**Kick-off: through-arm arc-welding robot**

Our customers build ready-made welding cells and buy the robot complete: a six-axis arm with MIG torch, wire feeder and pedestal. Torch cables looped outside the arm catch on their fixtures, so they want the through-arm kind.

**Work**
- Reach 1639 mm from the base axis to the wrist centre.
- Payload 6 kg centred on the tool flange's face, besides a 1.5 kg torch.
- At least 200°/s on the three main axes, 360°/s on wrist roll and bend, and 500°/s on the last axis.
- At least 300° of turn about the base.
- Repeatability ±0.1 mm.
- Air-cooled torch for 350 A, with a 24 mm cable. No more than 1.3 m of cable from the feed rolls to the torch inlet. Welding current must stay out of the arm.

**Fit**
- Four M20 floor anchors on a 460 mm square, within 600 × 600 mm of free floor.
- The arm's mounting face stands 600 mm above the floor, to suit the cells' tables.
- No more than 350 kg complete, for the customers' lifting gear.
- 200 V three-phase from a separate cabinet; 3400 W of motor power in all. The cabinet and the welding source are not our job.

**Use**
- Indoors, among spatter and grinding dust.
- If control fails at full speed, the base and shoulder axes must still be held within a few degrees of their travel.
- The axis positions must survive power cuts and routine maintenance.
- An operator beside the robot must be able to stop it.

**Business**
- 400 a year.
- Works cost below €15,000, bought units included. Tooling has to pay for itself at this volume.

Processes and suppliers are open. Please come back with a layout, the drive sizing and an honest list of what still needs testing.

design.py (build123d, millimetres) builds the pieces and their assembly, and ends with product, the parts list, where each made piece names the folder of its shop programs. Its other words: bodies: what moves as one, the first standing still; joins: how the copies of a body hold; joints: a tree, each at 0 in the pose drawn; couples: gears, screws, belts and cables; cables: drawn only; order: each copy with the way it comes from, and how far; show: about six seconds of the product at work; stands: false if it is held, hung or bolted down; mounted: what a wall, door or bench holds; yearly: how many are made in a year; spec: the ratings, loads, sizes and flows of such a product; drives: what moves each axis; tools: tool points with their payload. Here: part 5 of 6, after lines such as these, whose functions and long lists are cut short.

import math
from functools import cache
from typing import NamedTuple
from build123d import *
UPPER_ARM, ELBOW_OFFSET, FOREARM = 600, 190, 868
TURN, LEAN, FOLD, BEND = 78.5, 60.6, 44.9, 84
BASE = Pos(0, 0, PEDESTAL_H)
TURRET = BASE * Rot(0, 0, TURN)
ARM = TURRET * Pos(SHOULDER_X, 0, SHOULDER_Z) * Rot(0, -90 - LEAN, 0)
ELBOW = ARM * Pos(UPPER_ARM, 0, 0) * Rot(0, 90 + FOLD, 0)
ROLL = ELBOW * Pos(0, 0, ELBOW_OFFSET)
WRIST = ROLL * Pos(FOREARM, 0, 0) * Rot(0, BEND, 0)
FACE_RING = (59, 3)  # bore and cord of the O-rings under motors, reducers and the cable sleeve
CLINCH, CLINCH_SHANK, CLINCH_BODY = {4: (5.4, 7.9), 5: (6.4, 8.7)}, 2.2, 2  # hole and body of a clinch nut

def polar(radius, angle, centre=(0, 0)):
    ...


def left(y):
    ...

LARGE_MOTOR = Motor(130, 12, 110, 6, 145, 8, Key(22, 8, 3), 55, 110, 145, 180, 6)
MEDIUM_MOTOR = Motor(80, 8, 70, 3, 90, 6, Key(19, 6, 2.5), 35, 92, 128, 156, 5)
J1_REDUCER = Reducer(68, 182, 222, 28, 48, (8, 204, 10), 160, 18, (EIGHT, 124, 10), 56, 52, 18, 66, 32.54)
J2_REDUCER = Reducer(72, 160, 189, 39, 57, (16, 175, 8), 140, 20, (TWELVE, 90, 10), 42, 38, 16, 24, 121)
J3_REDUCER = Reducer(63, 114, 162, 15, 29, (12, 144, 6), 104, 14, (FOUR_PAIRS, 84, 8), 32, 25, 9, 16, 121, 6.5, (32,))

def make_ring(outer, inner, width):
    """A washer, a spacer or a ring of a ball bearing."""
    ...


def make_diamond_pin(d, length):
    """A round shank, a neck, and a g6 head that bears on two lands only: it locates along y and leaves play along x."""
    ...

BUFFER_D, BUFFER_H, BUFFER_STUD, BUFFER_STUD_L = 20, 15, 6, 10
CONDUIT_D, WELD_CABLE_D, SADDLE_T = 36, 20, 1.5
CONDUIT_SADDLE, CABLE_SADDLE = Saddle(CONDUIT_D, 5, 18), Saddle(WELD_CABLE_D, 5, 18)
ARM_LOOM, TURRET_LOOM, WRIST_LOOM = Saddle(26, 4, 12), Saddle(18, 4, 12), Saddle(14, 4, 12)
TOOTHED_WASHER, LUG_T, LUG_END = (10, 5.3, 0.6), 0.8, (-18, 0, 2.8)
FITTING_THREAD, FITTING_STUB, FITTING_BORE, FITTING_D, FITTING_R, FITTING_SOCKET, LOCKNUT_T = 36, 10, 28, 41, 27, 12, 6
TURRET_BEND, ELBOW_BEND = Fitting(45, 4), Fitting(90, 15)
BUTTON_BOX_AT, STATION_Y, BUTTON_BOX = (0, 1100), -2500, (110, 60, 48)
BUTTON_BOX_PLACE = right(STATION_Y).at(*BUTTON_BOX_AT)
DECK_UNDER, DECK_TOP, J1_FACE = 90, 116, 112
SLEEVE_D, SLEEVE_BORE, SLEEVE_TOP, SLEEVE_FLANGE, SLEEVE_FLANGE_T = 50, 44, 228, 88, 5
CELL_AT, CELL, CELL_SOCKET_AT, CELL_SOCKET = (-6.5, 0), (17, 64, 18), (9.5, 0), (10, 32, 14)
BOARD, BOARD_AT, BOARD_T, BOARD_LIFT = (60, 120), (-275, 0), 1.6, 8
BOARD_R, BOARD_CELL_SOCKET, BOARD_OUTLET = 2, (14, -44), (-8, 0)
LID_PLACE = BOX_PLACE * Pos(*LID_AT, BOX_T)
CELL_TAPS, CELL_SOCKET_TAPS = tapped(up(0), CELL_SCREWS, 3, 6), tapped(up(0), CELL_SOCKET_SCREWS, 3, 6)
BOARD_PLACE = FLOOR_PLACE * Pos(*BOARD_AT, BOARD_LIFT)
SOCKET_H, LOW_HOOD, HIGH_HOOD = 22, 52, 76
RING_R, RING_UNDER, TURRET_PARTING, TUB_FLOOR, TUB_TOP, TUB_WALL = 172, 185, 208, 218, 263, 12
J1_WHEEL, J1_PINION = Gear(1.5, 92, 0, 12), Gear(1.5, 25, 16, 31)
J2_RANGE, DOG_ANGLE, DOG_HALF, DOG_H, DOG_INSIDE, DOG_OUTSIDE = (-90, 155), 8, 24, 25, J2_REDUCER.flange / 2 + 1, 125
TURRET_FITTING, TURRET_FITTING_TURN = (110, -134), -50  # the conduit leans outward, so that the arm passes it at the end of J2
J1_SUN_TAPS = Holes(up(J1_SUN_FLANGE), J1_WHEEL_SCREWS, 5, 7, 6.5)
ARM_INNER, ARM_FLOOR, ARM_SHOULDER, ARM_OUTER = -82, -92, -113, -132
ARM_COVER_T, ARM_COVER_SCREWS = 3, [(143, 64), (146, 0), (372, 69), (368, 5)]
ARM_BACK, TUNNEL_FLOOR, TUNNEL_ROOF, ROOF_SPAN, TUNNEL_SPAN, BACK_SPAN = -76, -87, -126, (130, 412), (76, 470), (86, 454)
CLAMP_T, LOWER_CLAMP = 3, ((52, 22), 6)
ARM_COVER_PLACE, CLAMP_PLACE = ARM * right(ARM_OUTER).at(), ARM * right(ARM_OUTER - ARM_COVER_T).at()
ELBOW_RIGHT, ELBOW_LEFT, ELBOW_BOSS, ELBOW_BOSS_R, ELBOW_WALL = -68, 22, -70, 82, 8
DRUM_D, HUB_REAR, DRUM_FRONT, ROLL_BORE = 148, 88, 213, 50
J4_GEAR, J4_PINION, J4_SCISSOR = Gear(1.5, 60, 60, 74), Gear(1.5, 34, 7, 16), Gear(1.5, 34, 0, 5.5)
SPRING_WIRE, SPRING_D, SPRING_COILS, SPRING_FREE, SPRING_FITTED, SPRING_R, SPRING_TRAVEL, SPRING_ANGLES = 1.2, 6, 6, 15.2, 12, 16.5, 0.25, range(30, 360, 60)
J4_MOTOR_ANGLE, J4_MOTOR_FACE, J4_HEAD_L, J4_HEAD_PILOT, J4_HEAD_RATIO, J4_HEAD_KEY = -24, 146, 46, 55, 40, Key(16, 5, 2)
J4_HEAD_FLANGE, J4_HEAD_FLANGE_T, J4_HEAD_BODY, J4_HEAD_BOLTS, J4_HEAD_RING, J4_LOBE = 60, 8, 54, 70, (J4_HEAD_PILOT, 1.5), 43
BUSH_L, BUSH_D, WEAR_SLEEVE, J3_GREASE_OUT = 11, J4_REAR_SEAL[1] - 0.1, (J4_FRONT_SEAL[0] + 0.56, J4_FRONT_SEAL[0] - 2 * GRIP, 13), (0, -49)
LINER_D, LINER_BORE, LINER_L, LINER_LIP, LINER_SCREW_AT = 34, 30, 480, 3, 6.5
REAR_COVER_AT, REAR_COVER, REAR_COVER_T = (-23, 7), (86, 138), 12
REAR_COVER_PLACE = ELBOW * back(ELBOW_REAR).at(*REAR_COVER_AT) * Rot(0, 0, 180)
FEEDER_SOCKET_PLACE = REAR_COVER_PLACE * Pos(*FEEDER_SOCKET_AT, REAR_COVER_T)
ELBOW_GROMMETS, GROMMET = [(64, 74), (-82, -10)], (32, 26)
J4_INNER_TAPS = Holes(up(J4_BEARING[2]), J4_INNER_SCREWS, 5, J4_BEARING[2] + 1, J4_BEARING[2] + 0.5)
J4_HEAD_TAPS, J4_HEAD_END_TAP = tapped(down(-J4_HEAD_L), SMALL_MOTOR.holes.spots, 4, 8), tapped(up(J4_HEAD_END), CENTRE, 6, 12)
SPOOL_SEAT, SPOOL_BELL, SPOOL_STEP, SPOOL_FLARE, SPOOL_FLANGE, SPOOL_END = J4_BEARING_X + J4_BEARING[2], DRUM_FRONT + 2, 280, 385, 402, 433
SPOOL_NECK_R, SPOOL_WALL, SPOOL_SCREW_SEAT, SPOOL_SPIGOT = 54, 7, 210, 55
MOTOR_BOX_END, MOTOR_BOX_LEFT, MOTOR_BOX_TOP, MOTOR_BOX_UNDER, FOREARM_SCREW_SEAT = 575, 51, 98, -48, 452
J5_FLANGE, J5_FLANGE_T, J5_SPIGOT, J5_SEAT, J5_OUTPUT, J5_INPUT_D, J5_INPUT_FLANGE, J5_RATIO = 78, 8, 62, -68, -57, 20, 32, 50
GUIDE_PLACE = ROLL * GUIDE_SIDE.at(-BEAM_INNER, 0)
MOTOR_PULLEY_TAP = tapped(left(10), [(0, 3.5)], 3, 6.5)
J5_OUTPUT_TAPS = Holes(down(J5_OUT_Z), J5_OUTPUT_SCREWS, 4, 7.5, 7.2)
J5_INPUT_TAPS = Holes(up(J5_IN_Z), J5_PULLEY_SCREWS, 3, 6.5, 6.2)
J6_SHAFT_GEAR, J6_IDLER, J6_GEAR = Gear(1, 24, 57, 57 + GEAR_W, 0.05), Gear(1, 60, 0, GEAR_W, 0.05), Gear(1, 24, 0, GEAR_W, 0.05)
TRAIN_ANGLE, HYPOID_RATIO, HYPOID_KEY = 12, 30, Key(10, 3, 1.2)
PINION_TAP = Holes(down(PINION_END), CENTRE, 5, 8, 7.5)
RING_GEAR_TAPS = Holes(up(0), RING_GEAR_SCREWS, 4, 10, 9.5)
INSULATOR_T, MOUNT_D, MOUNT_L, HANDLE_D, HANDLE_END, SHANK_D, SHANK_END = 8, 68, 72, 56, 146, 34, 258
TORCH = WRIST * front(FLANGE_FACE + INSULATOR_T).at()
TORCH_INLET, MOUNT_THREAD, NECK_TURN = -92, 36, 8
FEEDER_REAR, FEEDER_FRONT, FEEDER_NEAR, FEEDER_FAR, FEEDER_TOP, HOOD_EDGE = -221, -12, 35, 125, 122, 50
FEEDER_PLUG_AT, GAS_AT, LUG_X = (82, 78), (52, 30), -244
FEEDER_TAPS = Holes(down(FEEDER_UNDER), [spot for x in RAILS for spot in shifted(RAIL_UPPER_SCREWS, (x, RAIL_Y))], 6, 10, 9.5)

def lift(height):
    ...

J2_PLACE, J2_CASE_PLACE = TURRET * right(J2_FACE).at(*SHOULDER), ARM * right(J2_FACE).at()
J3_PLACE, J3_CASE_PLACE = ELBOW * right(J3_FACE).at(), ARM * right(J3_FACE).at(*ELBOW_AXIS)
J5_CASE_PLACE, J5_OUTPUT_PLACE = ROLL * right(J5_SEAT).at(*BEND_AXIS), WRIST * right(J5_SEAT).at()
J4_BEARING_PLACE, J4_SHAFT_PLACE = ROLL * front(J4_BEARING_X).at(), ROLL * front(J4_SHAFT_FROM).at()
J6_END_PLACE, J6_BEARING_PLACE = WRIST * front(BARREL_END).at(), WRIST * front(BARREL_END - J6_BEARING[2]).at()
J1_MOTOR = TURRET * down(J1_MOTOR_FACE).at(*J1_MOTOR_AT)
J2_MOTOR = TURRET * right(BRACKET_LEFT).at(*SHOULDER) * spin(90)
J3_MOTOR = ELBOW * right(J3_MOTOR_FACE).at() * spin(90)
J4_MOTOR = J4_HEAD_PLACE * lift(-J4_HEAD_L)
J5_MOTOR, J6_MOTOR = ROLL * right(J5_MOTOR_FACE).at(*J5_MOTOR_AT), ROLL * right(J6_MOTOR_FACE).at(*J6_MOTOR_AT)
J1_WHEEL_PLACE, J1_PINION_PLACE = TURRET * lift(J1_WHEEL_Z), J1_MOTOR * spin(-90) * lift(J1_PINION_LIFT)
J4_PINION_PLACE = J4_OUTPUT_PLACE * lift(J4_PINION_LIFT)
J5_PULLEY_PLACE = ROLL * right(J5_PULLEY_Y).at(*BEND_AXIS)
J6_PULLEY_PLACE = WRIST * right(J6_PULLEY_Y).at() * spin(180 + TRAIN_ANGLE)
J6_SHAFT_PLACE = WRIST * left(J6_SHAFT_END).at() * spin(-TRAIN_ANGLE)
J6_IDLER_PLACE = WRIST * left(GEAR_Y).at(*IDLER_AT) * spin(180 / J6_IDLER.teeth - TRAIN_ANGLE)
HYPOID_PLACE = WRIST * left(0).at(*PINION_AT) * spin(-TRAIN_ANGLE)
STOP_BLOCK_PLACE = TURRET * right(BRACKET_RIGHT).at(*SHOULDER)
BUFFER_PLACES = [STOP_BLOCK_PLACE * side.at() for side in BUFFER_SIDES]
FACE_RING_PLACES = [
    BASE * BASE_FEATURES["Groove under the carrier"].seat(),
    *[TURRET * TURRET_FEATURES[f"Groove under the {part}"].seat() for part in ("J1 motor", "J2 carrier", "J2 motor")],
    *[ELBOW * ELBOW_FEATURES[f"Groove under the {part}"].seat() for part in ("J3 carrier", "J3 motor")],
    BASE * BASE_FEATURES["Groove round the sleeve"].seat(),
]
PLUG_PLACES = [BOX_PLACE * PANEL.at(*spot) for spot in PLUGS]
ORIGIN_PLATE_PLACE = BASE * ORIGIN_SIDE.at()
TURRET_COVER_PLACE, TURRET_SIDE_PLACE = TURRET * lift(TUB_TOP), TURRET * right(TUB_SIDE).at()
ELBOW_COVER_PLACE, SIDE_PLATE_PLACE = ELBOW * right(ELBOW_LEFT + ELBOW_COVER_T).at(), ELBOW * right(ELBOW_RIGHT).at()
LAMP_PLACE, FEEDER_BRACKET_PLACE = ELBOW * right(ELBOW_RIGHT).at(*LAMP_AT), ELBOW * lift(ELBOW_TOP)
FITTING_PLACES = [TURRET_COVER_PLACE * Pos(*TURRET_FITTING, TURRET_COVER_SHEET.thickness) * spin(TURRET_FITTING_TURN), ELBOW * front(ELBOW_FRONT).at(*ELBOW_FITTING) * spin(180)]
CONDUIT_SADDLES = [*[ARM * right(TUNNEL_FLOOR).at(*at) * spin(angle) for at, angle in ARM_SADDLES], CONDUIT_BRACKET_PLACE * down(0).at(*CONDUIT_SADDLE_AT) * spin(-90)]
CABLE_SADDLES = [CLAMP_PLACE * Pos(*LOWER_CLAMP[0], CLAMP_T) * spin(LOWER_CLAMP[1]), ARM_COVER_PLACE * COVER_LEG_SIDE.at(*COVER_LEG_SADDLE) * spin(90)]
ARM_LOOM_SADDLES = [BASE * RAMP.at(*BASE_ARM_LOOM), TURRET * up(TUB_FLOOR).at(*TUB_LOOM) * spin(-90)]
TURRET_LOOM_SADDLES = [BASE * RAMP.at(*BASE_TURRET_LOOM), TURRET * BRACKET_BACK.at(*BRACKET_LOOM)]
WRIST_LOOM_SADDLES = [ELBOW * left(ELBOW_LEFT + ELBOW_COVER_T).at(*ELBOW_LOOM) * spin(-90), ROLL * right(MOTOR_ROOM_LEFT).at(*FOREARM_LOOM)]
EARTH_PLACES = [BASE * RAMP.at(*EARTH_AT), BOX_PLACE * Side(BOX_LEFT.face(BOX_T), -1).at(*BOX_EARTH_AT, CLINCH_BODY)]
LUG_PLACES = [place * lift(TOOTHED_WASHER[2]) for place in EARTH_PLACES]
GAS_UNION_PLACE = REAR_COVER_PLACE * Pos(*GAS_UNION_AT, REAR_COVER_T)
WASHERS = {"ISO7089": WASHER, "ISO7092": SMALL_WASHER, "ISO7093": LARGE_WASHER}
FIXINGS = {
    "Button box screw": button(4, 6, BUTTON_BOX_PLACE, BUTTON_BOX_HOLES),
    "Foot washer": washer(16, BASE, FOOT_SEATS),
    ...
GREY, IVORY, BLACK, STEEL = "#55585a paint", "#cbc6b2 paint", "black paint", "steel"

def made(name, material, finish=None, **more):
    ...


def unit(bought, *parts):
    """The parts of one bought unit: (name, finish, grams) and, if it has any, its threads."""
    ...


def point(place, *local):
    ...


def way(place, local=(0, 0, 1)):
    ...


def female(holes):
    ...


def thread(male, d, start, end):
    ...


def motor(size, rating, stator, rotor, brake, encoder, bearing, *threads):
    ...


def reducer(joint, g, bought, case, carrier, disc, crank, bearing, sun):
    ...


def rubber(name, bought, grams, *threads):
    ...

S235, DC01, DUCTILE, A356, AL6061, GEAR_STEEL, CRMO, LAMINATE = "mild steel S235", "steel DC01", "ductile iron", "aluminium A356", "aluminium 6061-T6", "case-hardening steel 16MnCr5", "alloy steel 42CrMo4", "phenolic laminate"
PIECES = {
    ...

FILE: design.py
    **made("Spool", A356, IVORY), **made("Forearm", A356, IVORY), **made("Forearm cover", A356, IVORY), **made("Motor lid", DC01, IVORY), **made("Cable guide", "PA6", "black plastic"),
    **made("Motor plate", S235, "zinc steel"), **made("J5 pulley", AL6061, set=True), **made("J6 pulley", AL6061, set=True), **made("Pulley flange", AL6061),
    **made("Wrist plate", AL6061, IVORY), **made("Wrist housing", A356, IVORY),
    **made("J6 shaft", GEAR_STEEL), **made("J6 idler", GEAR_STEEL), **made("J6 gear", GEAR_STEEL), **made("Idler pin", CRMO),
    **made("Bearing retainer", "steel C45", "blackened steel"), **made("Tool flange", CRMO, "blackened steel"), **made("Torch insulator", LAMINATE),
    **made("Feeder bracket", S235, BLACK), **made("Feeder rail", LAMINATE, "black plastic"),
    **motor("Large", "1600 W 7.64 N m, to 5000 rpm, flange 130", 4300, 1700, 1600, 400, 130, female(LARGE_MOTOR.end_tap)),
    **motor("Medium", "750 W 2.39 N m, to 6000 rpm, flange 80", 1600, 600, 700, 150, 40, female(MEDIUM_MOTOR.end_tap)),
    **motor("Small", "100 W 0.32 N m, to 6000 rpm, flange 40", 330, 110, 180, 40, 6),
    **reducer("J1", J1_REDUCER, "hollow cycloidal reducer, flange 222, 32.54:1, 490 N m", 3900, 5600, 950, 170, 210, ("J1 sun", STEEL, 600, female(J1_SUN_TAPS))),
    **reducer("J2", J2_REDUCER, "cycloidal reducer, flange 189, 121:1, 784 N m", 2840, 4100, 780, 200, 180, ("J2 input gear", STEEL, 400)),
    **reducer("J3", J3_REDUCER, "cycloidal reducer, flange 162, 121:1, 245 N m", 1900, 1500, 280, 80, 120, ("J3 input gear", STEEL, 150)),
    **unit("precision planetary gearbox, flange 60, 40:1, 22 N m (50 peak), backlash under 1 arcmin, crossed-roller output bearing for 830 N, with seal", ("Gearhead case", STEEL, 720, female(J4_HEAD_TAPS)), ("Gearhead carrier", STEEL, 120, female(J4_HEAD_END_TAP)), ("Gearhead sun", STEEL, 50)),
    **unit("hollow strain wave reducer, flange 78, 50:1, 16 N m, with crossed-roller bearing and seal", ("Circular spline", STEEL, 330), ("Flexspline", STEEL, 190, female(J5_OUTPUT_TAPS)), ("Wave generator", STEEL, 115, female(J5_INPUT_TAPS))),
    **unit("lapped hypoid reducer set, 30:1", ("Hypoid ring", STEEL, 230, female(RING_GEAR_TAPS)), ("Hypoid pinion", STEEL, 25, female(PINION_TAP))),
    **unit("parallel key DIN 6885 B 3 x 3 x 6", ("Hypoid key", STEEL, 0.4)),
    **unit("ball bearing 6812, 60 x 78 x 10", ("J1 wheel bearing inner", STEEL, 50), ("J1 wheel bearing outer", STEEL, 55)),
    **unit("angular-contact ball bearing 7000 C, 10 x 26 x 8", ("Pinion bearing inner", STEEL, 7), ("Pinion bearing outer", STEEL, 12)),
    **unit("crossed-roller bearing RU85, 55 x 120 x 15", ("J4 bearing inner", STEEL, 370, female(J4_INNER_TAPS)), ("J4 bearing outer", STEEL, 630)),
    **unit("crossed-roller bearing RA5008UU, sealed, 50 x 66 x 8", ("J6 bearing inner", STEEL, 38), ("J6 bearing outer", STEEL, 42)),
    "Small bearing inner": {"bought": "BEARING 688"}, "Small bearing outer": {"bought": "BEARING 688"},
    "Board spacer": {"bought": f"STANDOFF M3x{BOARD_LIFT}"},
    **rubber("Sleeve seal", "lip seal 50 x 65 x 8", 14), **rubber("J4 front seal", "lip seal 110 x 130 x 12", 60), **rubber("J4 rear seal", "lip seal 55 x 68 x 8", 14), **rubber("J6 seal", "lip seal 34 x 46 x 7", 7), **rubber("J6 shaft seal", "lip seal 8 x 18 x 5", 2),
    **rubber("Buffer", "rubber buffer 20 x 15 with stud M6", 10, thread(True, BUFFER_STUD, 0, -BUFFER_STUD_L)), **rubber("Stop pad", "rubber U-profile 13 x 3, cut 27 long", 5),
    **{name: {"bought": f"ORING {bore}x{cord}"} for name, (bore, cord) in (("Face O-ring", FACE_RING), ("Gearhead O-ring", J4_HEAD_RING))},
    **unit("stainless wear sleeve for a shaft of 110", ("Wear sleeve", STEEL, 10)),
    **unit("shim ring 22 x 25.8, from a set of 0.1 to 0.3", ("Pinion shim", STEEL, 0.2)), **unit("shim ring 62 x 65.8, from a set of 0.1 to 0.3", ("Flange shim", STEEL, 0.6)),
    **unit("toothed washer DIN 6798 A 5.3", ("Earth washer", "zinc steel", 0.3)), **unit("ring terminal M5 for 4 mm2", ("Earth lug", "copper", 2)),
    **rubber("Grommet", "grommet 32 x 26", 3), **rubber("J5 belt", "toothed belt S3M, 6 wide, 789 long", 12), **rubber("J6 belt", "toothed belt S3M, 6 wide, 900 long", 13),
    **unit("toothed pulley S3M, 34 teeth, flanged, bore 8 with keyway", ("Motor pulley", "aluminium", 23, female(MOTOR_PULLEY_TAP))),
    **unit("eyebolt DIN 580 M10", ("Eyebolt", "zinc steel", 110, thread(True, 10, 0, -17))),
    **unit("45 degree fitting M36 x 1.5 for corrugated conduit", ("Conduit fitting", "black plastic", 32, thread(True, FITTING_THREAD, 0, -FITTING_STUB))),
    **unit("90 degree fitting M36 x 1.5 for corrugated conduit", ("Conduit elbow", IVORY, 50, thread(True, FITTING_THREAD, 0, -FITTING_STUB))),
    **unit("locknut M36 x 1.5", ("Conduit locknut", "brass", 25, thread(False, FITTING_THREAD, 0, LOCKNUT_T))),
    **unit("blind conduit port M22 x 1", ("Port cap", "#3c3e40 plastic", 22, thread(True, 22, 0, -6))),
    **unit("two-hole saddle 36", ("Conduit saddle", IVORY, 28)), **unit("two-hole saddle 20", ("Cable saddle", "zinc steel", 21)),
    **unit("two-hole saddle 26", ("Arm loom clamp", "zinc steel", 13)), **unit("two-hole saddle 18", ("Turret loom clamp", "zinc steel", 10)), **unit("two-hole saddle 14", ("Wrist loom clamp", "zinc steel", 9)),
    **unit("lithium pack 3.6 V 2.6 Ah with lead and keyed plug", ("Battery", "black plastic", 45, female(CELL_TAPS))),
    **unit("panel holder with two keyed cell sockets, 3.6 V, and their leads", ("Cell socket", "#d8d6cc plastic", 8, female(CELL_SOCKET_TAPS))),
    **unit(
        "heavy-duty connector, size 16 B, 250 V, keyed, modular frame with earth; power 3 x 40 A + 8 x 16 A + 24 x 10 A, encoders 48 x 10 A, welding 12 x 10 A + 2 pneumatic contacts",
        ("Socket", "#75787a paint", 210), ("Power plug", "#3c3e40 paint", 310), ("Signal plug", "#8a8d8f paint", 350),
    ),
    **unit("button station 24 V with latching stop and reset", ("Button box", "#d3ccb4 plastic", 160), ("Stop button", "#a82420 plastic", 35), ("Reset button", "#c8c8c4 plastic", 20)),
    **unit("signal lamp 24 V 0.5 W, M22 x 1", ("Lamp body", "black plastic", 16, thread(True, 22, 0, -12)), ("Lamp lens", "#d8b40c plastic", 3)),
    **unit("bulkhead union M10", ("Gas union", "brass", 18, thread(True, 10, 0, -REAR_COVER_T))),
    **unit("round connector, 14 pins, with plug", ("Feeder socket", "black plastic", 90)),
    **unit("hollow torch mount with collision clutch, cable swivel and insulated screw seats", ("Torch mount", "#3a3835 paint", 520, thread(True, MOUNT_THREAD, MOUNT_L + 6, MOUNT_L + 20))),
    **unit("air-cooled MIG torch 350 A with 45 degree neck", ("Torch body", "black plastic", 480, thread(False, MOUNT_THREAD, MOUNT_L + 6, MOUNT_L + 22)), ("Torch neck", "blackened steel", 280), ("Gas nozzle", "blackened steel", 90), ("Contact tip", "copper", 50)),
    **unit(
        "MIG feeder, four rolls, 40 V 130 W",
        ("Feeder case", BLACK, 1500, female(FEEDER_TAPS)), ("Feeder hood", "#14568f paint", 700), ("Feeder motor", BLACK, 2300), ("Gas valve", "brass", 160), ("Gas nipple", "brass", 70),
        ("Feeder plug", "black plastic", 110), ("Drive housing", "#8f8a78 paint", 1000), ("Drive cover", "#8f8a78 paint", 200), ("Feed roll", STEEL, 130), ("Pressure arm", "zinc steel", 90),
        ("Pressure knob", "black plastic", 25), ("Inlet block", "#8f8a78 paint", 150), ("Inlet stud", "brass", 130), ("Cable lug", "black rubber", 60), ("Wire coupler", "#dba412 plastic", 25),
        ("Outlet block", "aluminium", 230), ("Clamp lever", "black plastic", 25), ("Cable adapter", "black plastic", 180),
    ),
    **{name: {"bought": fixing.bought, "finish": "zinc steel"} for name, fixing in FIXINGS.items()},
    **{name: unit(ring.bought, (name, "zinc steel", round(0.00785 * make_ring(*WASHERS[ring.standard][ring.size]).volume, 1)))[name] for name, ring in FIXINGS.items() if ring.standard in ("ISO7092", "ISO7093")},
    **{name: unit(pin.bought, (name, STEEL, round(0.00785 * make_diamond_pin(pin.size, pin.length).volume, 1)))[name] for name, pin in FIXINGS.items() if pin.standard == "diamond"},
    **{name: unit(nuts.bought, (name, "zinc steel", 0.7, thread(False, nuts.size, CLINCH_BODY, -CLINCH_SHANK)))[name] for name, nuts in FIXINGS.items() if nuts.standard == "clinch"},
}
COUNT = {
    **{name: len(fixing.seats) for name, fixing in FIXINGS.items()},
    **{f"{joint} {part}": count for joint in ("J1", "J2", "J3") for part, count in (("disc", 2), ("crank", 3), ("main bearing", 2))},
    "Pedestal wall": 2, "Pedestal side": 2, "Board spacer": 4, "Socket": 3, "Signal plug": 2, "Eyebolt": 2, "Cable saddle": 2, "Grommet": 2,
    "Motor plate": 2, "Feeder rail": 2, "Feed roll": 4, "Pressure arm": 2, "Pressure knob": 2, "Pinion shim": 2,
    "Buffer": 2, "Scissor spring": len(SPRING_ANGLES), "Pinion bearing inner": 2, "Pinion bearing outer": 2,
}


def copies(*names):
    """Every copy of the named pieces; a name that has its number stands for itself."""
    return [copy for name in names for copy in ([name] if name not in PIECES else [f"{name}-{k + 1}" for k in range(COUNT.get(name, 1))])]


def clamp(loom, k):
    """One clamp of a loom with its two screws."""
    return [f"{loom} loom clamp-{k}", *[f"{loom} loom screw-{2 * k - n}" for n in (1, 0)]]


def motor_case(size, k):
    return [f"{size} {part}-{k}" for part in ("stator", "brake", "encoder")] + [f"{size} motor bearing-{2 * k - n}" for n in (1, 0)]


def carrier_side(joint):
    return copies(f"{joint} carrier", f"{joint} disc", f"{joint} crank")


def case_side(joint):
    return copies(f"{joint} case", f"{joint} main bearing", f"{joint} seal", f"{joint} O-ring")


def small_bearing(k):
    return [f"Small bearing inner-{k}", f"Small bearing outer-{k}"]


def pinion_bearing(k):
    return [f"Pinion bearing inner-{k}", f"Pinion bearing outer-{k}"]


FEEDER = [name for name, piece in PIECES.items() if piece.get("bought", "").startswith("MIG feeder")]
TORCH_PARTS = ["Torch body", "Torch neck", "Gas nozzle", "Contact tip"]
BODIES = {
    "base": copies("Base"),
    "turret": copies("Turret", *case_side("J1"), "J1 case screw", "J1 wheel bearing outer", "Sleeve seal", *motor_case("Medium", 1), "J1 motor screw", "Turret cover", "Turret cover screw", "Turret side cover", "Turret side screw", "Port cap", "Eyebolt", "Conduit fitting", "Conduit locknut", "J1 grease plug", *clamp("Arm", 2), *clamp("Turret", 2), "Stop block", "Stop screw", "Buffer", *[f"Face O-ring-{k}" for k in (2, 3, 4)], "J2 outlet plug", *carrier_side("J2"), "J2 carrier screw", *motor_case("Large", 1), "J2 motor screw"),
    "upper arm": copies("Upper arm", *case_side("J2"), "J2 case screw", "J2 grease plug", *case_side("J3"), "J3 case screw", "J3 grease plug", "Arm cover", "Arm cover nut", "Arm cover screw", "Clamp plate", "Clamp plate nut", "Clamp plate screw", "Small clamp plate screw", "Conduit saddle-1", "Conduit saddle-2", "Arm saddle screw", "Cable saddle", "Cable saddle screw"),
    "elbow": copies(
        "Elbow", *carrier_side("J3"), "J3 dowel", "J3 carrier washer", "J3 carrier screw", *motor_case("Medium", 2), "J3 motor screw", "Elbow cover", "Elbow cover screw", "Grommet", "Side plate", "Side plate screw", "Elbow rear cover", "Rear cover screw", "Feeder socket", "Feeder socket screw", "Gas union", "Lamp body", "Lamp lens",
        "Conduit elbow", "Conduit bracket", "Conduit bracket screw", "Conduit saddle-3", "Elbow saddle screw", "J4 bearing outer", "J4 bearing screw", "J4 front seal", "J4 rear seal", "J4 grease plug", "Gearhead case", "Gearhead screw", *motor_case("Small", 1), "J4 motor screw",
        "Face O-ring-5", "Face O-ring-6", "J3 outlet plug", "Gearhead O-ring", "Cable bush", "Cable liner", "Bush set screw", "Elbow cover nut", "Conduit bracket nut", *clamp("Wrist", 1),
        "Feeder bracket", "Feeder bracket screw", "Feeder rail", "Rail screw", "Feeder screw", *FEEDER,
    ),
    "forearm": copies("Forearm", "J4 bearing inner", "J4 shaft", "J4 gear screw", "Spool", "Wear sleeve", *clamp("Wrist", 2), "Spool washer", "Spool screw", "Motor lid", "Motor lid screw", "Forearm dowel", "Forearm screw", "Cable guide", "Guide screw", *motor_case("Small", 2), *motor_case("Small", 3), "Motor plate", "Wrist motor screw", "Motor plate washer", "Motor plate screw", "J5 belt", "J6 belt", "Circular spline", "J5 reducer screw", "Forearm cover", "Forearm cover screw", "Bend pin plug"),
    "wrist": copies("Wrist plate", "Flexspline", "Wrist plate screw", "Wrist housing", "Wrist dowel", "Gear case screw", "Barrel screw", "J6 grease plug", "J6 outlet plug", "Pinion shim", "Flange shim", "Idler pin", "Small bearing outer-2", "Small bearing inner-3", "Pinion bearing outer", "J5 dowel", "J6 shaft seal", "J6 bearing outer", "J6 seal", "Bearing retainer", "Retainer screw"),
    "flange": copies("Tool flange", "J6 bearing inner", "Hypoid ring", "Ring gear screw", "Tool dowel", "Mount dowel", "Torch insulator", "Torch mount", "Torch screw", *TORCH_PARTS),
    "J1 wheel": copies("J1 wheel", "J1 sun", "J1 wheel screw", "J1 wheel bearing inner"),
    "J1 rotor": copies("Medium rotor-1", "J1 pinion", "J1 set screw"),
    "J2 rotor": copies("Large rotor", "J2 input gear", "J2 end screw"),
    "J3 rotor": copies("Medium rotor-2", "J3 input gear", "J3 end screw"),
    "J4 pinion": copies("Gearhead carrier", "J4 pinion", "J4 scissor gear", "Scissor spring", "J4 end washer", "J4 end screw"),
    "J4 rotor": copies("Small rotor-1", "Gearhead sun"),
    "J5 pulley": copies("Wave generator", "J5 pulley", "Pulley flange-1", "J5 pulley screw", "Small bearing outer-1"),
    "J5 rotor": copies("Small rotor-2", "Motor pulley-1", "Motor pulley set screw-1"),
    "J6 pinion": copies("Hypoid pinion", "Hypoid key", "J6 gear", "Pinion bearing inner", "Pinion washer", "Pinion end screw"),
    "J6 idler": copies("J6 idler", "Small bearing outer-3"),
    "J6 shaft": copies("J6 shaft", "J6 pulley", "Pulley flange-2", "J6 set screw", "Small bearing inner-1", "Small bearing inner-2"),
    "J6 rotor": copies("Small rotor-3", "Motor pulley-2", "Motor pulley set screw-2"),
}
JOINS = [
    *[[plate, wall, "weld"] for plate in copies("Pedestal foot", "Pedestal top") for wall in copies("Pedestal wall", "Pedestal side")],
    *[[wall, side, "weld"] for wall in copies("Pedestal wall") for side in copies("Pedestal side")],
    ["Station foot-1", "Station post-1", "weld"],
    *[[copy, holder, "press"] for holder, *held in (
        ("Box floor-1", "Board spacer", "Lip nut"), ("Connector box-1", "Lid nut", "Socket nut", "Earth nut"), ("Arm cover-1", "Arm cover nut"), ("Clamp plate-1", "Clamp plate nut"),
        ("Conduit bracket-1", "Conduit bracket nut"), ("Elbow cover-1", "Elbow cover nut"),
        ("Turret-1", "Sleeve seal"), ("J1 sun-1", "J1 wheel bearing inner"),
        ("Elbow-1", "J3 dowel", "J4 front seal", "J4 rear seal"), ("Gearhead carrier-1", "J4 pinion"), ("Spool-1", "Forearm dowel", "Wear sleeve"),
        ("J5 pulley-1", "Small bearing outer-1"), ("J6 shaft-1", "Small bearing inner-2"), ("J6 idler-1", "Small bearing outer-3"),
        ("Wrist plate-1", "Idler pin", "J5 dowel", "Wrist dowel", "J6 shaft seal"), ("Wrist housing-1", "J6 seal"), ("Hypoid pinion-1", "Pinion bearing inner"),
        ("Tool flange-1", "Tool dowel"), ("Torch mount-1", "Mount dowel"),
    ) for copy in copies(*held)],
    # The two inner rings that slide on last get retaining compound.
    ["Small bearing inner-1", "J6 shaft-1", "glue"], ["Small bearing inner-3", "Idler pin-1", "glue"], ["Stop pad-1", "Base-1", "glue"],
    ["J5 pulley-1", "Pulley flange-1", "stake"], ["J6 pulley-1", "Pulley flange-2", "stake"],
    *[[grommet, "Elbow cover-1", "snap"] for grommet in copies("Grommet")],
]


def hinge(name, on, moves, place, limits=None, pose=0):
    """A hinge about the z of a place; limits count from the axis's own zero, and pose is where it stands."""
    return {"name": name, "type": "hinge", "on": on, "moves": moves, "at": point(place), "axis": way(place), **({"range": [round(limit - pose, 1) for limit in limits]} if limits else {})}

# J1 and J2 meet their stops a degree past their ranges; the controller alone limits the other four.
JOINTS = [
    hinge("J1", "base", "turret", BASE, (-170, 170), TURN),
    hinge("J2", "turret", "upper arm", ARM * left(0).at(), J2_RANGE, -LEAN),
    hinge("J3", "upper arm", "elbow", J3_PLACE, (-85, 180), -FOLD),
    hinge("J4", "elbow", "forearm", J4_BEARING_PLACE, (-190, 190)),
    hinge("J5", "forearm", "wrist", J5_CASE_PLACE, (-130, 110), -BEND),
    hinge("J6", "wrist", "flange", J6_END_PLACE, (-400, 400)),
    *[hinge(body, on, body, place) for body, on, place in (
        ("J1 wheel", "turret", J1_WHEEL_PLACE), ("J1 rotor", "turret", J1_MOTOR), ("J2 rotor", "turret", J2_MOTOR), ("J3 rotor", "elbow", J3_MOTOR),
        ("J4 pinion", "elbow", J4_PINION_PLACE), ("J4 rotor", "elbow", J4_MOTOR), ("J5 pulley", "forearm", J5_PULLEY_PLACE), ("J5 rotor", "forearm", J5_MOTOR),
        ("J6 pinion", "wrist", HYPOID_PLACE), ("J6 idler", "wrist", J6_IDLER_PLACE), ("J6 shaft", "wrist", J6_SHAFT_PLACE), ("J6 rotor", "forearm", J6_MOTOR),
    )],
]


def couple(follows, drive, follower, driver, **how):
    return {"follows": follows, "drive": drive, "between": copies(follower, driver), **how}


COUPLES = [
    couple("J1 wheel", "J1", "J1 sun", "J1 carrier", ratio=-J1_REDUCER.ratio, unit=True),
    couple("J1 rotor", "J1 wheel", "J1 pinion", "J1 wheel", ratio=J1_WHEEL.teeth / J1_PINION.teeth),
    couple("J2 rotor", "J2", "J2 input gear", "J2 case", ratio=J2_REDUCER.ratio - 1, unit=True),
    couple("J3 rotor", "J3", "J3 input gear", "J3 case", ratio=J3_REDUCER.ratio - 1, unit=True),
    couple("J4 pinion", "J4", "J4 pinion", "J4 shaft", ratio=-J4_GEAR.teeth / J4_PINION.teeth),
    couple("J4 rotor", "J4 pinion", "Gearhead sun", "Gearhead carrier", ratio=J4_HEAD_RATIO, unit=True),
    couple("J5 pulley", "J5", "Wave generator", "Flexspline", ratio=-J5_RATIO, unit=True),
    couple("J5 rotor", "J5 pulley", "Motor pulley-1", "J5 pulley", belt="J5 belt-1"),
    couple("J6 pinion", "J6", "Hypoid pinion", "Hypoid ring", ratio=HYPOID_RATIO, unit=True),
    couple("J6 idler", "J6 pinion", "J6 idler", "J6 gear", ratio=-J6_GEAR.teeth / J6_IDLER.teeth),
    couple("J6 shaft", "J6 idler", "J6 shaft", "J6 idler", ratio=-J6_IDLER.teeth / J6_SHAFT_GEAR.teeth),
    couple("J6 rotor", "J6 shaft", "Motor pulley-2", "J6 pulley", belt="J6 belt-1"),  # the J6 shaft also goes round with J5, which the controller makes good
]


def drive(joint, size, k, rated, peak, speed, **more):
    return {"joint": joint, "by": [f"{size} stator-{k}", f"{size} rotor-{k}"], "rated": rated, "peak": peak, "speed": speed, "brake": True, **more}


# Ratings: motor torque x ratio x 0.8 (0.6 through the hypoid set), three times that for a moment, or the reducer's own limit.
# The amplifier of J6 is held to twice, for the sake of the hypoid teeth. At top speed the motors turn 4,500 to 5,100 rpm.
DRIVES = [
    drive("J1", "Medium", 1, 225, 680, 225), drive("J2", "Large", 1, 730, 1960, 225), drive("J3", "Medium", 2, 225, 610, 225),
    drive("J4", "Small", 1, 18, 54, 425), drive("J5", "Small", 2, 16, 34, 425), drive("J6", "Small", 3, 8, 16, 629, **{"with": "J5"}),
]


def put(*names, along=BASE, toward=(0, 0, 1), travel=60):
    return {"put": copies(*names), "from": way(along, toward), "travel": travel}


def fix(*names):
    """A step for each way in which the named fixings go in."""
    steps = {}
    for name in names:
        for copy in copies(name):
            kind, number = copy.rsplit("-", 1)
            fixing = FIXINGS[kind]
            axis = way(fixing.seats[int(number) - 1])
            steps.setdefault((kind, *[round(value, 3) for value in axis]), {"put": [], "from": axis, "travel": fixing.length + (24 if fixing.standard == "ISO4026" else 3)})["put"].append(copy)
    return list(steps.values())


def group(name, *steps):
    return {"group": name, "steps": list(steps)}


def first(*names):
    return {"put": copies(*names)}


X, Y, Z, MINUS_X, MINUS_Y, MINUS_Z = (1, 0, 0), (0, 1, 0), (0, 0, 1), (-1, 0, 0), (0, -1, 0), (0, 0, -1)


def fit_clamp(loom, k, places):
    saddle, *screws = clamp(loom, k)
    return [put(saddle, along=places[k - 1], travel=15), *fix(*screws)]


def face_ring(k):
    return put(f"Face O-ring-{k}", along=FACE_RING_PLACES[k - 1], travel=10)


def wrist_motor(k, place):
    """Motor, plate and pulley are screwed together aside."""
    parts, screws = [*motor_case("Small", k + 1), f"Small rotor-{k + 1}"], [f"Wrist motor screw-{2 * k - n}" for n in (1, 0)]
    return [
        group(f"wrist motor {k}", first(*parts), put(f"Motor plate-{k}", along=place, travel=30), *fix(*screws), put(f"Motor pulley-{k}", along=place, travel=20), put(f"Motor pulley set screw-{k}", along=place, toward=Y, travel=12)),
        put(f"@wrist motor {k}", along=place, travel=140),
    ]


ORDER = [
    first("Pedestal foot"), put("Pedestal wall"), put("Pedestal side", travel=600), put("Pedestal top"),
    put("Station foot"), put("Station post"), put("Button box", "Stop button", "Reset button", along=BUTTON_BOX_PLACE), *fix("Button box screw"),
    group(
        "turret",
        first("Turret"), put("Sleeve seal", toward=MINUS_Z, travel=80),
        group("J1 gearing", first(*carrier_side("J1"), *case_side("J1"), "J1 sun"), put("J1 wheel", travel=30), *fix("J1 wheel screw"), put("J1 wheel bearing inner", "J1 wheel bearing outer", travel=15)),
        put("@J1 gearing", toward=MINUS_Z, travel=80), *fix("J1 case screw"),
    ),
    group(
        "foot",
        first("Base"), put("Stop pad", travel=25), face_ring(1), put("@turret", travel=90), *fix("J1 carrier screw"),
        face_ring(7), put("Cable sleeve", toward=MINUS_Z, travel=240), *fix("Sleeve screw"),
    ),
    put("@foot", travel=30), *fix("Foot washer", "Foot bolt"),
    put("Origin plate", along=ORIGIN_PLATE_PLACE, travel=10), *fix("Origin plate screw"),
    *[put(name, along=EARTH_PLACES[0], travel=5) for name in ("Earth washer-1", "Earth lug-1")], *fix("Earth screw"), *fit_clamp("Arm", 1, ARM_LOOM_SADDLES), *fit_clamp("Turret", 1, TURRET_LOOM_SADDLES),
    *fit_clamp("Arm", 2, ARM_LOOM_SADDLES), *fit_clamp("Turret", 2, TURRET_LOOM_SADDLES), *fix("J1 grease plug", "J2 outlet plug"),
    group("box", first("Connector box"), *fix("Lid nut", "Socket nut", "Earth nut"), *[put(name, along=EARTH_PLACES[1], travel=5) for name in ("Earth washer-2", "Earth lug-2")], *fix("Box earth screw")),
    put("@box", travel=180), *fix("Box screw"),
    *[put(socket, plug, along=place, travel=20) for socket, plug, place in zip(copies("Socket"), copies("Power plug", "Signal plug"), PLUG_PLACES)], *fix("Socket screw"),
    group("board", first("Box floor"), *fix("Lip nut"), put("Board spacer", toward=MINUS_Z, travel=12), put("Battery board", travel=20), *fix("Board screw")),
    put("@board", toward=MINUS_Z, travel=40), *fix("Floor screw", "Lip screw"),
    group("battery", first("Battery lid"), put("Battery", "Cell socket", toward=MINUS_Z, travel=10), *fix("Battery screw")), put("@battery", travel=40), *fix("Lid screw"),
    group("J1 motor", first(*motor_case("Medium", 1), "Medium rotor-1"), put("J1 pinion", along=J1_MOTOR, travel=40), *fix("J1 set screw")),
    face_ring(2), put("@J1 motor", travel=90), *fix("J1 motor screw"),
    group("stop", first("Stop block"), *[put(f"Buffer-{k}", along=place, travel=12) for k, place in enumerate(BUFFER_PLACES, 1)]), put("@stop", along=STOP_BLOCK_PLACE, travel=10), *fix("Stop screw"),
    group("turret cover", first("Turret cover"), put("Conduit fitting", travel=15), put("Conduit locknut", toward=MINUS_Z, travel=12)),
    {"put": ["@turret cover"], "path": [[0, 0, 14], way(TURRET, (0, -340, 0))]}, *fix("Turret cover screw"), put("Port cap", travel=10), put("Turret side cover", along=TURRET_SIDE_PLACE, travel=10), *fix("Turret side screw"), put("Eyebolt", travel=20),
    group(
        "upper arm",
        first("Upper arm"), *fix("J2 grease plug", "J3 grease plug"),
        put(*carrier_side("J2"), *case_side("J2"), along=ARM, toward=Y, travel=30), *fix("J2 case screw"),
        put(*carrier_side("J3"), *case_side("J3"), along=ARM, toward=Y, travel=50), *fix("J3 case screw"),
    ),
    face_ring(3), put("@upper arm", along=J2_PLACE, travel=60), *fix("J2 carrier screw"),
    group("J2 motor", first(*motor_case("Large", 1), "Large rotor"), put("J2 input gear", along=J2_MOTOR, travel=45), *fix("J2 end screw")),
    face_ring(4), put("@J2 motor", along=J2_MOTOR, toward=MINUS_Z, travel=120), *fix("J2 motor screw"),
    group("elbow", first("Elbow"), face_ring(5), face_ring(6), *fix("J3 dowel", "J3 outlet plug", "J4 grease plug"), put("Conduit elbow", along=FITTING_PLACES[1], travel=15)),
    put("@elbow", along=ELBOW, toward=Y, travel=40), put("J3 carrier washer", along=ELBOW, toward=Y, travel=16), *fix("J3 carrier screw"),
    group("conduit bracket", first("Conduit bracket"), *fix("Conduit bracket nut")), put("@conduit bracket", along=ELBOW, toward=X, travel=20), *fix("Conduit bracket screw"), put("Conduit saddle-3", along=CONDUIT_SADDLES[2], travel=10), *fix("Elbow saddle screw"),
    put("Lamp body", "Lamp lens", along=LAMP_PLACE, travel=30), put("Side plate", along=SIDE_PLATE_PLACE, travel=5), *fix("Side plate screw"),
    group("elbow cover", first("Elbow cover"), *fix("Elbow cover nut"), put("Grommet", along=ELBOW, toward=Y, travel=8)), put("@elbow cover", along=ELBOW, toward=Y, travel=10), *fix("Elbow cover screw"), *fit_clamp("Wrist", 1, WRIST_LOOM_SADDLES),
    group("J3 motor", first(*motor_case("Medium", 2), "Medium rotor-2"), put("J3 input gear", along=J3_MOTOR, travel=30), *fix("J3 end screw")),
    put("@J3 motor", along=J3_MOTOR, toward=MINUS_Z, travel=160), *fix("J3 motor screw"),
    put("Elbow rear cover", along=REAR_COVER_PLACE, travel=10), *fix("Rear cover screw"), put("Feeder socket", "Gas union", along=REAR_COVER_PLACE, travel=20), *fix("Feeder socket screw"),
    put("J4 rear seal", along=ROLL, toward=MINUS_X, travel=25),
    group("roll bearing", first("J4 bearing inner", "J4 bearing outer"), put("J4 shaft", along=ROLL, toward=MINUS_X, travel=10), *fix("J4 gear screw")),
    put("@roll bearing", along=ROLL, toward=X, travel=130), *fix("J4 bearing screw"), put("J4 front seal", along=ROLL, toward=X, travel=20),
    # The pinion is pressed on while the gearhead's input side is open: an anvil stands on the carrier's back, and the output bearing takes no force.
    group(
        "gearhead",
        first("Gearhead case", "Gearhead carrier"), put("Gearhead O-ring", along=ROLL, toward=X, travel=35), put("J4 pinion", along=ROLL, toward=X, travel=30),
        put("Scissor spring", along=ROLL, toward=X, travel=10), put("J4 scissor gear", along=ROLL, toward=X, travel=10), *fix("J4 end washer", "J4 end screw"),
    ),
    put("@gearhead", along=ROLL, toward=MINUS_X, travel=100), *fix("Gearhead screw"), put("Gearhead sun", along=ROLL, toward=MINUS_X, travel=35),
    put(*motor_case("Small", 1), "Small rotor-1", along=ROLL, toward=MINUS_X, travel=50), *fix("J4 motor screw"),
    group("spool", first("Spool"), put("Wear sleeve", along=ROLL, toward=MINUS_X, travel=25)), put("@spool", along=ROLL, toward=X, travel=30), *fix("Spool washer", "Spool screw", "Forearm dowel"),
    put("Forearm", along=ROLL, toward=X, travel=15), *fix("Forearm screw", "Bend pin plug"), *fit_clamp("Wrist", 2, WRIST_LOOM_SADDLES),
    put("Circular spline", "Flexspline", "Wave generator", along=J5_CASE_PLACE, travel=45), *fix("J5 reducer screw"),
    group("wrist plate", first("Wrist plate"), put("Idler pin", along=WRIST, toward=Y, travel=10), put("J6 shaft seal", along=WRIST, toward=MINUS_Y, travel=8), put("Pinion shim-1", along=WRIST, toward=Y, travel=10), *fix("J5 dowel", "Wrist dowel", "J6 grease plug")),
    put("@wrist plate", along=WRIST, toward=Y, travel=20), *fix("Wrist plate screw"),
    group("J6 shaft", first("J6 shaft"), put(*small_bearing(2), along=WRIST, toward=MINUS_Y, travel=60)), put("@J6 shaft", along=WRIST, toward=Y, travel=70),
    group(
        "hypoid pinion",
        first("Hypoid pinion"), put(*pinion_bearing(2), along=WRIST, toward=MINUS_Y, travel=30), put("Hypoid key", along=HYPOID_PLACE, toward=X, travel=5), put("J6 gear", along=WRIST, toward=MINUS_Y, travel=20),
        put(*pinion_bearing(1), along=WRIST, toward=MINUS_Y, travel=10), *fix("Pinion washer", "Pinion end screw"),
    ),
    # The idler's rim lies between the pinion's bearings, so the two are meshed in the hand and go onto the plate together.
    group("J6 gears", first("J6 idler"), put(*small_bearing(3), along=WRIST, toward=MINUS_Y, travel=8), put("@hypoid pinion", along=HYPOID_PLACE, toward=X, travel=15)),
    put("@J6 gears", along=WRIST, toward=Y, travel=25),
    group(
        "barrel",
        first("Wrist housing"), put("J6 seal", along=WRIST, toward=X, travel=60), put("Flange shim", along=WRIST, toward=X, travel=12), put("Pinion shim-2", along=WRIST, toward=MINUS_Y, travel=20), *fix("J6 outlet plug"),
        group("flange", first("Tool flange"), put("J6 bearing inner", "J6 bearing outer", along=WRIST, toward=MINUS_X, travel=65), put("Hypoid ring", along=WRIST, toward=MINUS_X, travel=55), *fix("Ring gear screw", "Tool dowel")),
        put("@flange", along=WRIST, toward=X, travel=65), put("Bearing retainer", along=WRIST, toward=X, travel=25), *fix("Retainer screw"),
    ),
    put("@barrel", along=WRIST, toward=Y, travel=40), *fix("Gear case screw", "Barrel screw"),
    *wrist_motor(1, J5_MOTOR), *wrist_motor(2, J6_MOTOR), *fix("Motor plate washer", "Motor plate screw"),
    # The belts are endless: each is hooked over its motor's pulley, with the plate forward in its slots, and the driven pulley goes on lying in the loop
    group("J5 pulley", first("J5 pulley"), put("Pulley flange-1", along=J5_PULLEY_PLACE, travel=5), put(*small_bearing(1), along=J5_PULLEY_PLACE, travel=8)),
    put("@J5 pulley", along=J5_PULLEY_PLACE, travel=30), *fix("J5 pulley screw"), {"put": ["J5 belt-1"], "in_place": "wound"},
    group("J6 pulley", first("J6 pulley"), put("Pulley flange-2", along=J6_PULLEY_PLACE, travel=5)),
    put("@J6 pulley", along=J6_PULLEY_PLACE, travel=15), *fix("J6 set screw"), {"put": ["J6 belt-1"], "in_place": "wound"},
    put("Cable guide", along=GUIDE_PLACE, travel=20), *fix("Guide screw"), put("Motor lid", along=ROLL, travel=10), *fix("Motor lid screw"),
    put("Cable liner", along=ROLL, toward=MINUS_X, travel=LINER_L + 10), put("Cable bush", along=ROLL, toward=MINUS_X, travel=15), *fix("Bush set screw"),
    put("Forearm cover", along=ROLL, toward=MINUS_Y, travel=20), *fix("Forearm cover screw"),
    put("Conduit saddle-1", "Conduit saddle-2", along=CLAMP_PLACE, travel=45), *fix("Arm saddle screw"),
    group("arm cover", first("Arm cover"), *fix("Arm cover nut")), group("clamp plate", first("Clamp plate"), *fix("Clamp plate nut")),
    put("@arm cover", along=CLAMP_PLACE, travel=10), put("@clamp plate", along=CLAMP_PLACE, travel=10), *fix("Arm cover screw", "Clamp plate screw", "Small clamp plate screw"),
    *[put(f"Cable saddle-{k}", along=place, travel=10) for k, place in enumerate(CABLE_SADDLES, 1)], *fix("Cable saddle screw"),
    put("Torch insulator", along=TORCH, travel=85), group("torch mount", first("Torch mount"), *fix("Mount dowel")), put("@torch mount", along=TORCH, travel=100), *fix("Torch screw"), put(*TORCH_PARTS, along=TORCH, travel=20),
    put("Feeder bracket", along=ELBOW, travel=10), *fix("Feeder bracket screw"),
    group("feeder", first(*FEEDER), put("Feeder rail", along=ELBOW, toward=MINUS_Z, travel=10), *fix("Feeder screw")),
    put("@feeder", along=ELBOW, travel=20), *fix("Rail screw"),
]


def leg(body, place, *spots):
    """Points of a cable on one body, in that place's frame; three more numbers give its direction there."""
    return [(body, Vector(point(place, *spot[:3])), Vector(way(place, spot[3:])) if spot[3:] else None) for spot in spots]


def headed(*legs):
    """The points of a run, each with a direction: its own, or the mean of the steps beside it."""
    stations = [station for run in legs for station in run]
    steps = [(b[1] - a[1]).normalized() for a, b in zip(stations, stations[1:])]
    return [(body, at, (before + after if given is None else given).normalized()) for (body, at, given), before, after in zip(stations, steps[:1] + steps, steps + steps[-1:])]


def beside(run, radius, angle):
    """The way of one lead in a loom that follows a run."""
    side, last, way_of_lead = Plane((0, 0, 0), z_dir=run[0][2]).x_dir.rotate(Axis((0, 0, 0), run[0][2]), angle), run[0][2], []
    for body, at, heading in run:
        side = side.rotate(Axis((0, 0, 0), last.cross(heading)), last.get_angle(heading)) if last.cross(heading).length > 1e-6 else side
        last, way_of_lead = heading, [*way_of_lead, (body, at + side * radius, heading)]
    return way_of_lead


def cable(d, finish, *legs):
    return {"d": d, "finish": finish, "through": [[body, [round(value, 2) for value in at], [round(value, 3) for value in heading]] for body, at, heading in headed(*legs)]}


def through(body, place, saddle):
    """Both ends of a saddle."""
    return leg(body, place, *[(end * (saddle.width / 2 + 1), 0, saddle.d / 2, *X) for end in (-1, 1)])


def lead(d, plug, run, radius, angle, *tail):
    """From a socket in the connector box along a loom to its load."""
    return cable(d, SHEATH, leg("base", PLUG_PLACES[plug], (*polar(radius * 0.7, angle), -12, *MINUS_Z)), beside(run, radius, angle), *tail)


def wrist_lead(d, plug, angle, in_loom, slot, *tail):
    """On from the elbow: through the roll bore outside the liner, with a bow in the spool that gives the slack for J4."""
    mouth = leg("elbow", ROLL, *[(x, *polar(LEAD_R, slot), *X) for x in (HUB_REAR - 6, HUB_REAR + BUSH_L)])
    bore = leg("forearm", ROLL, (SPOOL_SCREW_SEAT + 5, *polar(LEAD_R, slot + 20), *X), (315, *polar(42, slot + 15), *X), *[(x, *polar(LEAD_R, slot + 60), *X) for x in (SPOOL_END - 22, FOREARM_SCREW_SEAT)])
    return lead(d, plug, TO_THE_ELBOW, 9, angle, beside(TO_THE_BORE, *in_loom), mouth, bore, beside(TO_THE_WRIST, *in_loom), *tail)


def battery_lead(side):
    """From a cell socket under the lid to the board, with 100 mm of slack."""
    socket = leg("base", LID_PLACE * Pos(*CELL_SOCKET_AT), (0, side * 12, -CELL_SOCKET[2], *MINUS_Z))
    loop = leg("base", BASE * Pos(side * 5), (-242, -118 + side * 4, 96), (-252, -120, 46), (-262, -92, 30, *Y), (-264, -66, 62, *Y))
    return cable(3, "red plastic", socket, loop, leg("base", BOARD_PLACE, (side * BOARD_CELL_SOCKET[0], BOARD_CELL_SOCKET[1], 9, *MINUS_Z)))


def turret_lead(d, plug, across, above, angle, *tail, finish="black rubber"):
    """From a socket through a clamp in the base, up the wall of the sleeve and through a clamp on the turret."""
    low, high = [through(body, place * Pos(0, across, above), TURRET_LOOM) for body, place in zip(("base", "turret"), TURRET_LOOM_SADDLES)]
    x, y = polar(17, TURN + angle)
    climb = leg("base", BASE, (x - 70, y + 8, 32, *X), (x, y, DECK_UNDER - 8, *Z)) + leg("turret", TURRET, (*polar(17, angle), SLEEVE_TOP - 6, *Z))
    return cable(d, finish, leg("base", PLUG_PLACES[plug], (across, 20 + above, -12, *MINUS_Z)), low, climb, high, *tail)


def to_cabinet(d, plug, y):
    return cable(d, SHEATH, leg("base", plug * lift(SOCKET_H), (0, 70, 26, *Y)), leg("base", WORLD, (-412, y, 470), (-432, y, 160, *MINUS_Z), (-580, y, d / 2, *MINUS_X), (-760, y, d / 2)))


WORLD, SHEATH, HOSE, EARTH = Location(), "black rubber", "#2e2d2a rubber", "#8fb020 plastic"
CHANNEL_Y, CABLE_Y, LEAD_R = TUNNEL_FLOOR - CONDUIT_D / 2, ARM_OUTER - ARM_COVER_T - CLAMP_T - WELD_CABLE_D / 2, (LINER_D + ROLL_BORE) / 4
TURRET_MOUTH, ELBOW_MOUTH = [place * bend.on_bend(1) for place, bend in zip(FITTING_PLACES, (TURRET_BEND, ELBOW_BEND))]
# The conduit hangs free for 400 across J2, where its clamps come at most 237 apart, and for 480 across J3, where they come 359 apart.
# That loop stands out beside the elbow's cap, so the elbow swings past it and bends it to no less than R75 from -85 to +180.
CONDUIT = headed(
    leg("turret", TURRET_MOUTH, (0, 0, 0, *Z), (0, 0, FITTING_SOCKET, *Z)), leg("turret", TURRET, (182, -184, 336, 10, -2, 3), (235, -170, 363, 6, 6, 6), (233, -128, 405, -6, 6, 6)),
    leg("upper arm", ARM, (-22, -111, -20, 10, 0, 4), (55, -113, 12, 10, 0, 3)), through("upper arm", CONDUIT_SADDLES[0], CONDUIT_SADDLE), leg("upper arm", ARM, (280, CHANNEL_Y, 37)), through("upper arm", CONDUIT_SADDLES[1], CONDUIT_SADDLE),
    leg("upper arm", ARM, (499, -128, 26, 27, -21, 0), (563, -203, 6, 18, -21, -20), (590, -223, -84, -3, 10, -32)), leg("elbow", ELBOW, (118, -186, 76, 25, 24, 3), (160, -133, 73, 16, 30, -3)),
    through("elbow", CONDUIT_SADDLES[2], CONDUIT_SADDLE), leg("elbow", ELBOW_MOUTH, (0, 0, 0, *MINUS_Z)),
)
TO_THE_ELBOW = headed(
    through("base", ARM_LOOM_SADDLES[0], ARM_LOOM), leg("base", BASE, (-62, 0, 30, *X), (0, 0, DECK_UNDER, *Z)), leg("turret", TURRET, (0, 0, 210, *Z), (-41, 0, 250, *MINUS_X)),
    through("turret", ARM_LOOM_SADDLES[1], ARM_LOOM), leg("turret", TURRET, *[(x, TURRET_FITTING[1], TUB_FLOOR + 14, *X) for x in (-40, TURRET_FITTING[0] - 32)]), leg("turret", FITTING_PLACES[0], (0, 0, -4, *Z)),
    CONDUIT, leg("elbow", FITTING_PLACES[1] * ELBOW_BEND.on_bend(0.5), (0, 0, 0, *MINUS_Z)), leg("elbow", FITTING_PLACES[1], (0, 0, ELBOW_BEND.neck, *MINUS_Z), (0, 0, -16, *MINUS_Z)),
)
THROUGH_THE_COVER = headed(leg("elbow", ELBOW, (92, -14, 72), (ELBOW_GROMMETS[0][0], ELBOW_LEFT, ELBOW_GROMMETS[0][1], *Y), (48, 54, 86)))
TO_THE_BORE = headed(THROUGH_THE_COVER[:2], leg("elbow", ELBOW, (80, 46, 60, 1, 0, -0.5)), through("elbow", WRIST_LOOM_SADDLES[0], WRIST_LOOM), leg("elbow", ELBOW, (83, 33, 123, *MINUS_X), (44, 32, 123, *MINUS_X), (20, 12, 146, *Z)))
TO_THE_WRIST = headed(through("forearm", WRIST_LOOM_SADDLES[1], WRIST_LOOM), leg("forearm", ROLL, (511, 37, 6, *Z), (511, 36, 42, *Z)))
POWER, ENCODERS, WELDING = range(3)
CABLES = [
    *[to_cabinet(d, plug, y) for d, plug, y in zip((20, 16, 16), PLUG_PLACES, (-100, -40, 10))],
    cable(8, SHEATH, leg("base", BUTTON_BOX_PLACE, (-BUTTON_BOX[0] / 2, 0, BUTTON_BOX[2] / 2, *MINUS_X)), leg("base", WORLD, (-103, -2524, 1026, *MINUS_Z), (-103, -2524, 440, *MINUS_Z), (-158, -2524, 90), (-288, -2524, 4, *MINUS_X), (-760, -2524, 4))),
    # battery to one of the two cell sockets under the lid, both of them to the board, and on to the encoders' socket; the second stays free for the change
    cable(2.5, "red plastic", leg("base", LID_PLACE, (CELL_AT[0], -5, -CELL[2], *MINUS_Z), (2, -5, -CELL[2] - 9, *X), (CELL_SOCKET_AT[0], -5, 6 - CELL_SOCKET[2], *Z))), battery_lead(1), battery_lead(-1),
    cable(5, SHEATH, leg("base", BOARD_PLACE, (*BOARD_OUTLET, 9, *Z)), leg("base", PLUG_PLACES[1], (0, 30, -12, 0, -0.6, 0.8))),
    # protective earth
    cable(4, EARTH, leg("base", PLUG_PLACES[POWER], (0, -30, -12, *MINUS_Z)), leg("base", LUG_PLACES[0], (*LUG_END, *X))),
    cable(4, EARTH, leg("base", PLUG_PLACES[POWER], (6, -30, -12, *MINUS_Z)), leg("base", BASE, (-272, -50, 122, *Y), (-272, 100, 122, *Y), (-292, 136, 98)), leg("base", LUG_PLACES[1], (*LUG_END, *X))),
    # J1 and J2 motors
    turret_lead(7, POWER, 5, -1, 14, leg("turret", J1_MOTOR, (0, 55, -81, *MINUS_Y))),
    turret_lead(5, ENCODERS, 2, 6, 38, leg("turret", TURRET, (4, 6, 335)), leg("turret", J1_MOTOR, (0, 55, -143, *MINUS_Y)), finish="#b9b9b4 plastic"),
    turret_lead(8, POWER, -4.5, 0.5, -14, leg("turret", TURRET, (22, 18, 312), (44, 54, 336)), leg("turret", J2_MOTOR, (-16, 76, -94, *X))),
    turret_lead(5, ENCODERS, -6, -6, -38, leg("turret", TURRET, (25, 24, 296), (36, 44, 310), (58, 66, 320), (62, 120, 335)), leg("turret", J2_MOTOR, (-16, 76, -164, *X))),
    # the corrugated conduit, which holds all further leads from the turret to the elbow
    cable(CONDUIT_D, HOSE, CONDUIT),
    # J3 motor, lamp, feeder socket and gas union
    lead(7, POWER, TO_THE_ELBOW, 9, 0, leg("elbow", ELBOW, (30, -12, 52), (-55, -14, 42), (-78, 22, -6, *Y)), leg("elbow", J3_MOTOR, (0, 55, -81, *MINUS_Y))),
    lead(5, ENCODERS, TO_THE_ELBOW, 9, 42, leg("elbow", ELBOW, (30, -19, 47), (-58, -18, 34), (-87, 22, -14, *Y), (-92, 85, -6)), leg("elbow", J3_MOTOR, (0, 55, -143, *MINUS_Y))),
    lead(3, POWER, TO_THE_ELBOW, 9, 70, leg("elbow", ELBOW, (40, -20, 56), (-60, -20, 50)), leg("elbow", LAMP_PLACE, (0, 0, -26, *Z))),
    lead(9, WELDING, TO_THE_ELBOW, 0, 0, leg("elbow", ELBOW, (50, -6, 66), (0, 0, 50), (-60, -6, 48)), leg("elbow", FEEDER_SOCKET_PLACE, (0, 0, -14, *Z))),
    lead(5, WELDING, TO_THE_ELBOW, 9, 98, leg("elbow", ELBOW, (45, 8, 60), (-10, 12, 48), (-60, 8, 36)), leg("elbow", GAS_UNION_PLACE, (0, 0, -10, *Z))),
    # J4 motor, and through the roll bore to the wrist motors; each power lead has six cores of 0.5 mm2
    lead(6.5, POWER, TO_THE_ELBOW, 9, 138, beside(THROUGH_THE_COVER, 9.5, 0), leg("elbow", ELBOW, (50, 92, 98), (51, 122, 124, *Z)), leg("elbow", J4_MOTOR, (0, 30, -49, *MINUS_Y))),
    lead(4, ENCODERS, TO_THE_ELBOW, 9, 175, beside(THROUGH_THE_COVER, 9.5, 90), leg("elbow", ELBOW, (16, 92, 98), (2, 122, 124, *Z)), leg("elbow", J4_MOTOR, (0, 30, -99, *MINUS_Y))),
    wrist_lead(6.5, POWER, 211, (3.3, 0), 260, leg("forearm", ROLL, (511, 26, 72), (512, 2, 80)), leg("forearm", J5_MOTOR, (-7, 26, -49, *X))),
    wrist_lead(4, ENCODERS, 248, (4.3, 90), 244, leg("forearm", ROLL, (512, 34, 64, *Z)), leg("forearm", J5_MOTOR, (-7, 26, -99, *X))),
    wrist_lead(6.5, POWER, 285, (3.3, 180), 280, leg("forearm", ROLL, (510, 24, 70), (510, -10, 80)), leg("forearm", J6_MOTOR, (7, 26, -49, *MINUS_X))),
    wrist_lead(4, ENCODERS, 321, (4.3, 270), 296, leg("forearm", ROLL, (510, 30, 66)), leg("forearm", J6_MOTOR, (7, 26, -99, *MINUS_X))),
    # torch cable: wire, gas and welding current. Its bow on the open side of the beam is the slack for J5.
    cable(24, SHEATH, leg("elbow", ROLL, (59, 0, 0, *X), (HUB_REAR + 10, 0, 0, *X)), leg("forearm", ROLL, (MOTOR_BOX_END + 10, 0, 0, *X), (770, 52, 70, *X)), leg("wrist", TORCH, (0, 0, TORCH_INLET, *Z))),
    # welding cable
    cable(
        WELD_CABLE_D, SHEATH,
        leg("base", WORLD, (-760, 380, 12, *X), (-400, 380, 12, *X), (-230, 390, 250), (-130, 420, 590)), leg("turret", TURRET, (442, 30, 78), (505, -50, 106), (450, -125, 175), (300, -215, 305)),
        leg("upper arm", ARM, (-35, -196, 14)), leg("upper arm", CABLE_SADDLES[0], (0, 0, WELD_CABLE_D / 2, *X)), leg("upper arm", ARM, (165, CABLE_Y - 2, 34), (300, CABLE_Y, 39)), leg("upper arm", CABLE_SADDLES[1], (0, 0, WELD_CABLE_D / 2, *X)),
        leg("upper arm", ARM, (520, -218, 34)), leg("elbow", ELBOW, (-60, -248, -14), (-160, -215, 8), (-220, -135, 28), (-245, -45, 88), (LUG_X, 0, ELBOW_OFFSET - 22, *Z)),
    ),
    # arc sense lead
    cable(
        3, "#c9c7bd plastic",
        leg("elbow", ELBOW, (-17, -14, 212, *X), (62, -36, 200), (80, -84, 152), (122, -90, 110), (126, -144, 87), (78, -195, 81), (19, -217, 24)), leg("upper arm", ARM, (582, -206, 20), (530, -204, 46), (474, -182, 42), (420, -160, 42), (300, CABLE_Y - 3, 53), (170, CABLE_Y - 16, 37), (50, CABLE_Y - 16, 14), (-35, -198, 1)),
        leg("turret", TURRET, (310, -216, 315), (464, -127, 179), (516, -50, 92), (442, 30, 62)), leg("base", WORLD, (-120, 420, 576), (-214, 390, 245), (-400, 362, 2, *MINUS_X), (-760, 362, 2)),
    ),
    # wire conduit with its spring guard, gas hose and control cable of the feeder
    cable(17, "#4a2a24 plastic", leg("elbow", ELBOW, (-305, 0, ELBOW_OFFSET, *MINUS_X), (-371, 0, 121, -0.25, 0, -1))),
    cable(
        14, "#a3201c plastic",
        leg("elbow", ELBOW, (-371, 0, 121, -0.25, 0, -1), (-372, 4, 29), (-326, 20, -52), (-240, 60, -116), (-120, 110, -153), (-8, 150, -166)),
        leg("turret", TURRET, (60, 260, 470), (260, 270, 260)), leg("base", WORLD, (-230, 330, 480), (-290, 320, 160), (-450, 320, 7, *MINUS_X), (-760, 320, 7)),
    ),
    cable(11, HOSE, leg("elbow", ELBOW, (FEEDER_REAR - 58, GAS_AT[0], ELBOW_OFFSET + GAS_AT[1], *MINUS_X), (-342, 52, 194), (-376, 52, 120), (-368, 50, 44), (-325, 42, 4), (-235, 12, 6)), leg("elbow", GAS_UNION_PLACE, (0, 0, 22, *MINUS_Z))),
    cable(14, HOSE, leg("elbow", ELBOW, (FEEDER_REAR - 46, FEEDER_PLUG_AT[0], ELBOW_OFFSET + FEEDER_PLUG_AT[1] - 66, *MINUS_Z), (-290, 70, 135), (-310, 46, 66), (-272, 0, 32)), leg("elbow", FEEDER_SOCKET_PLACE, (0, 0, 72, *MINUS_Z))),
]
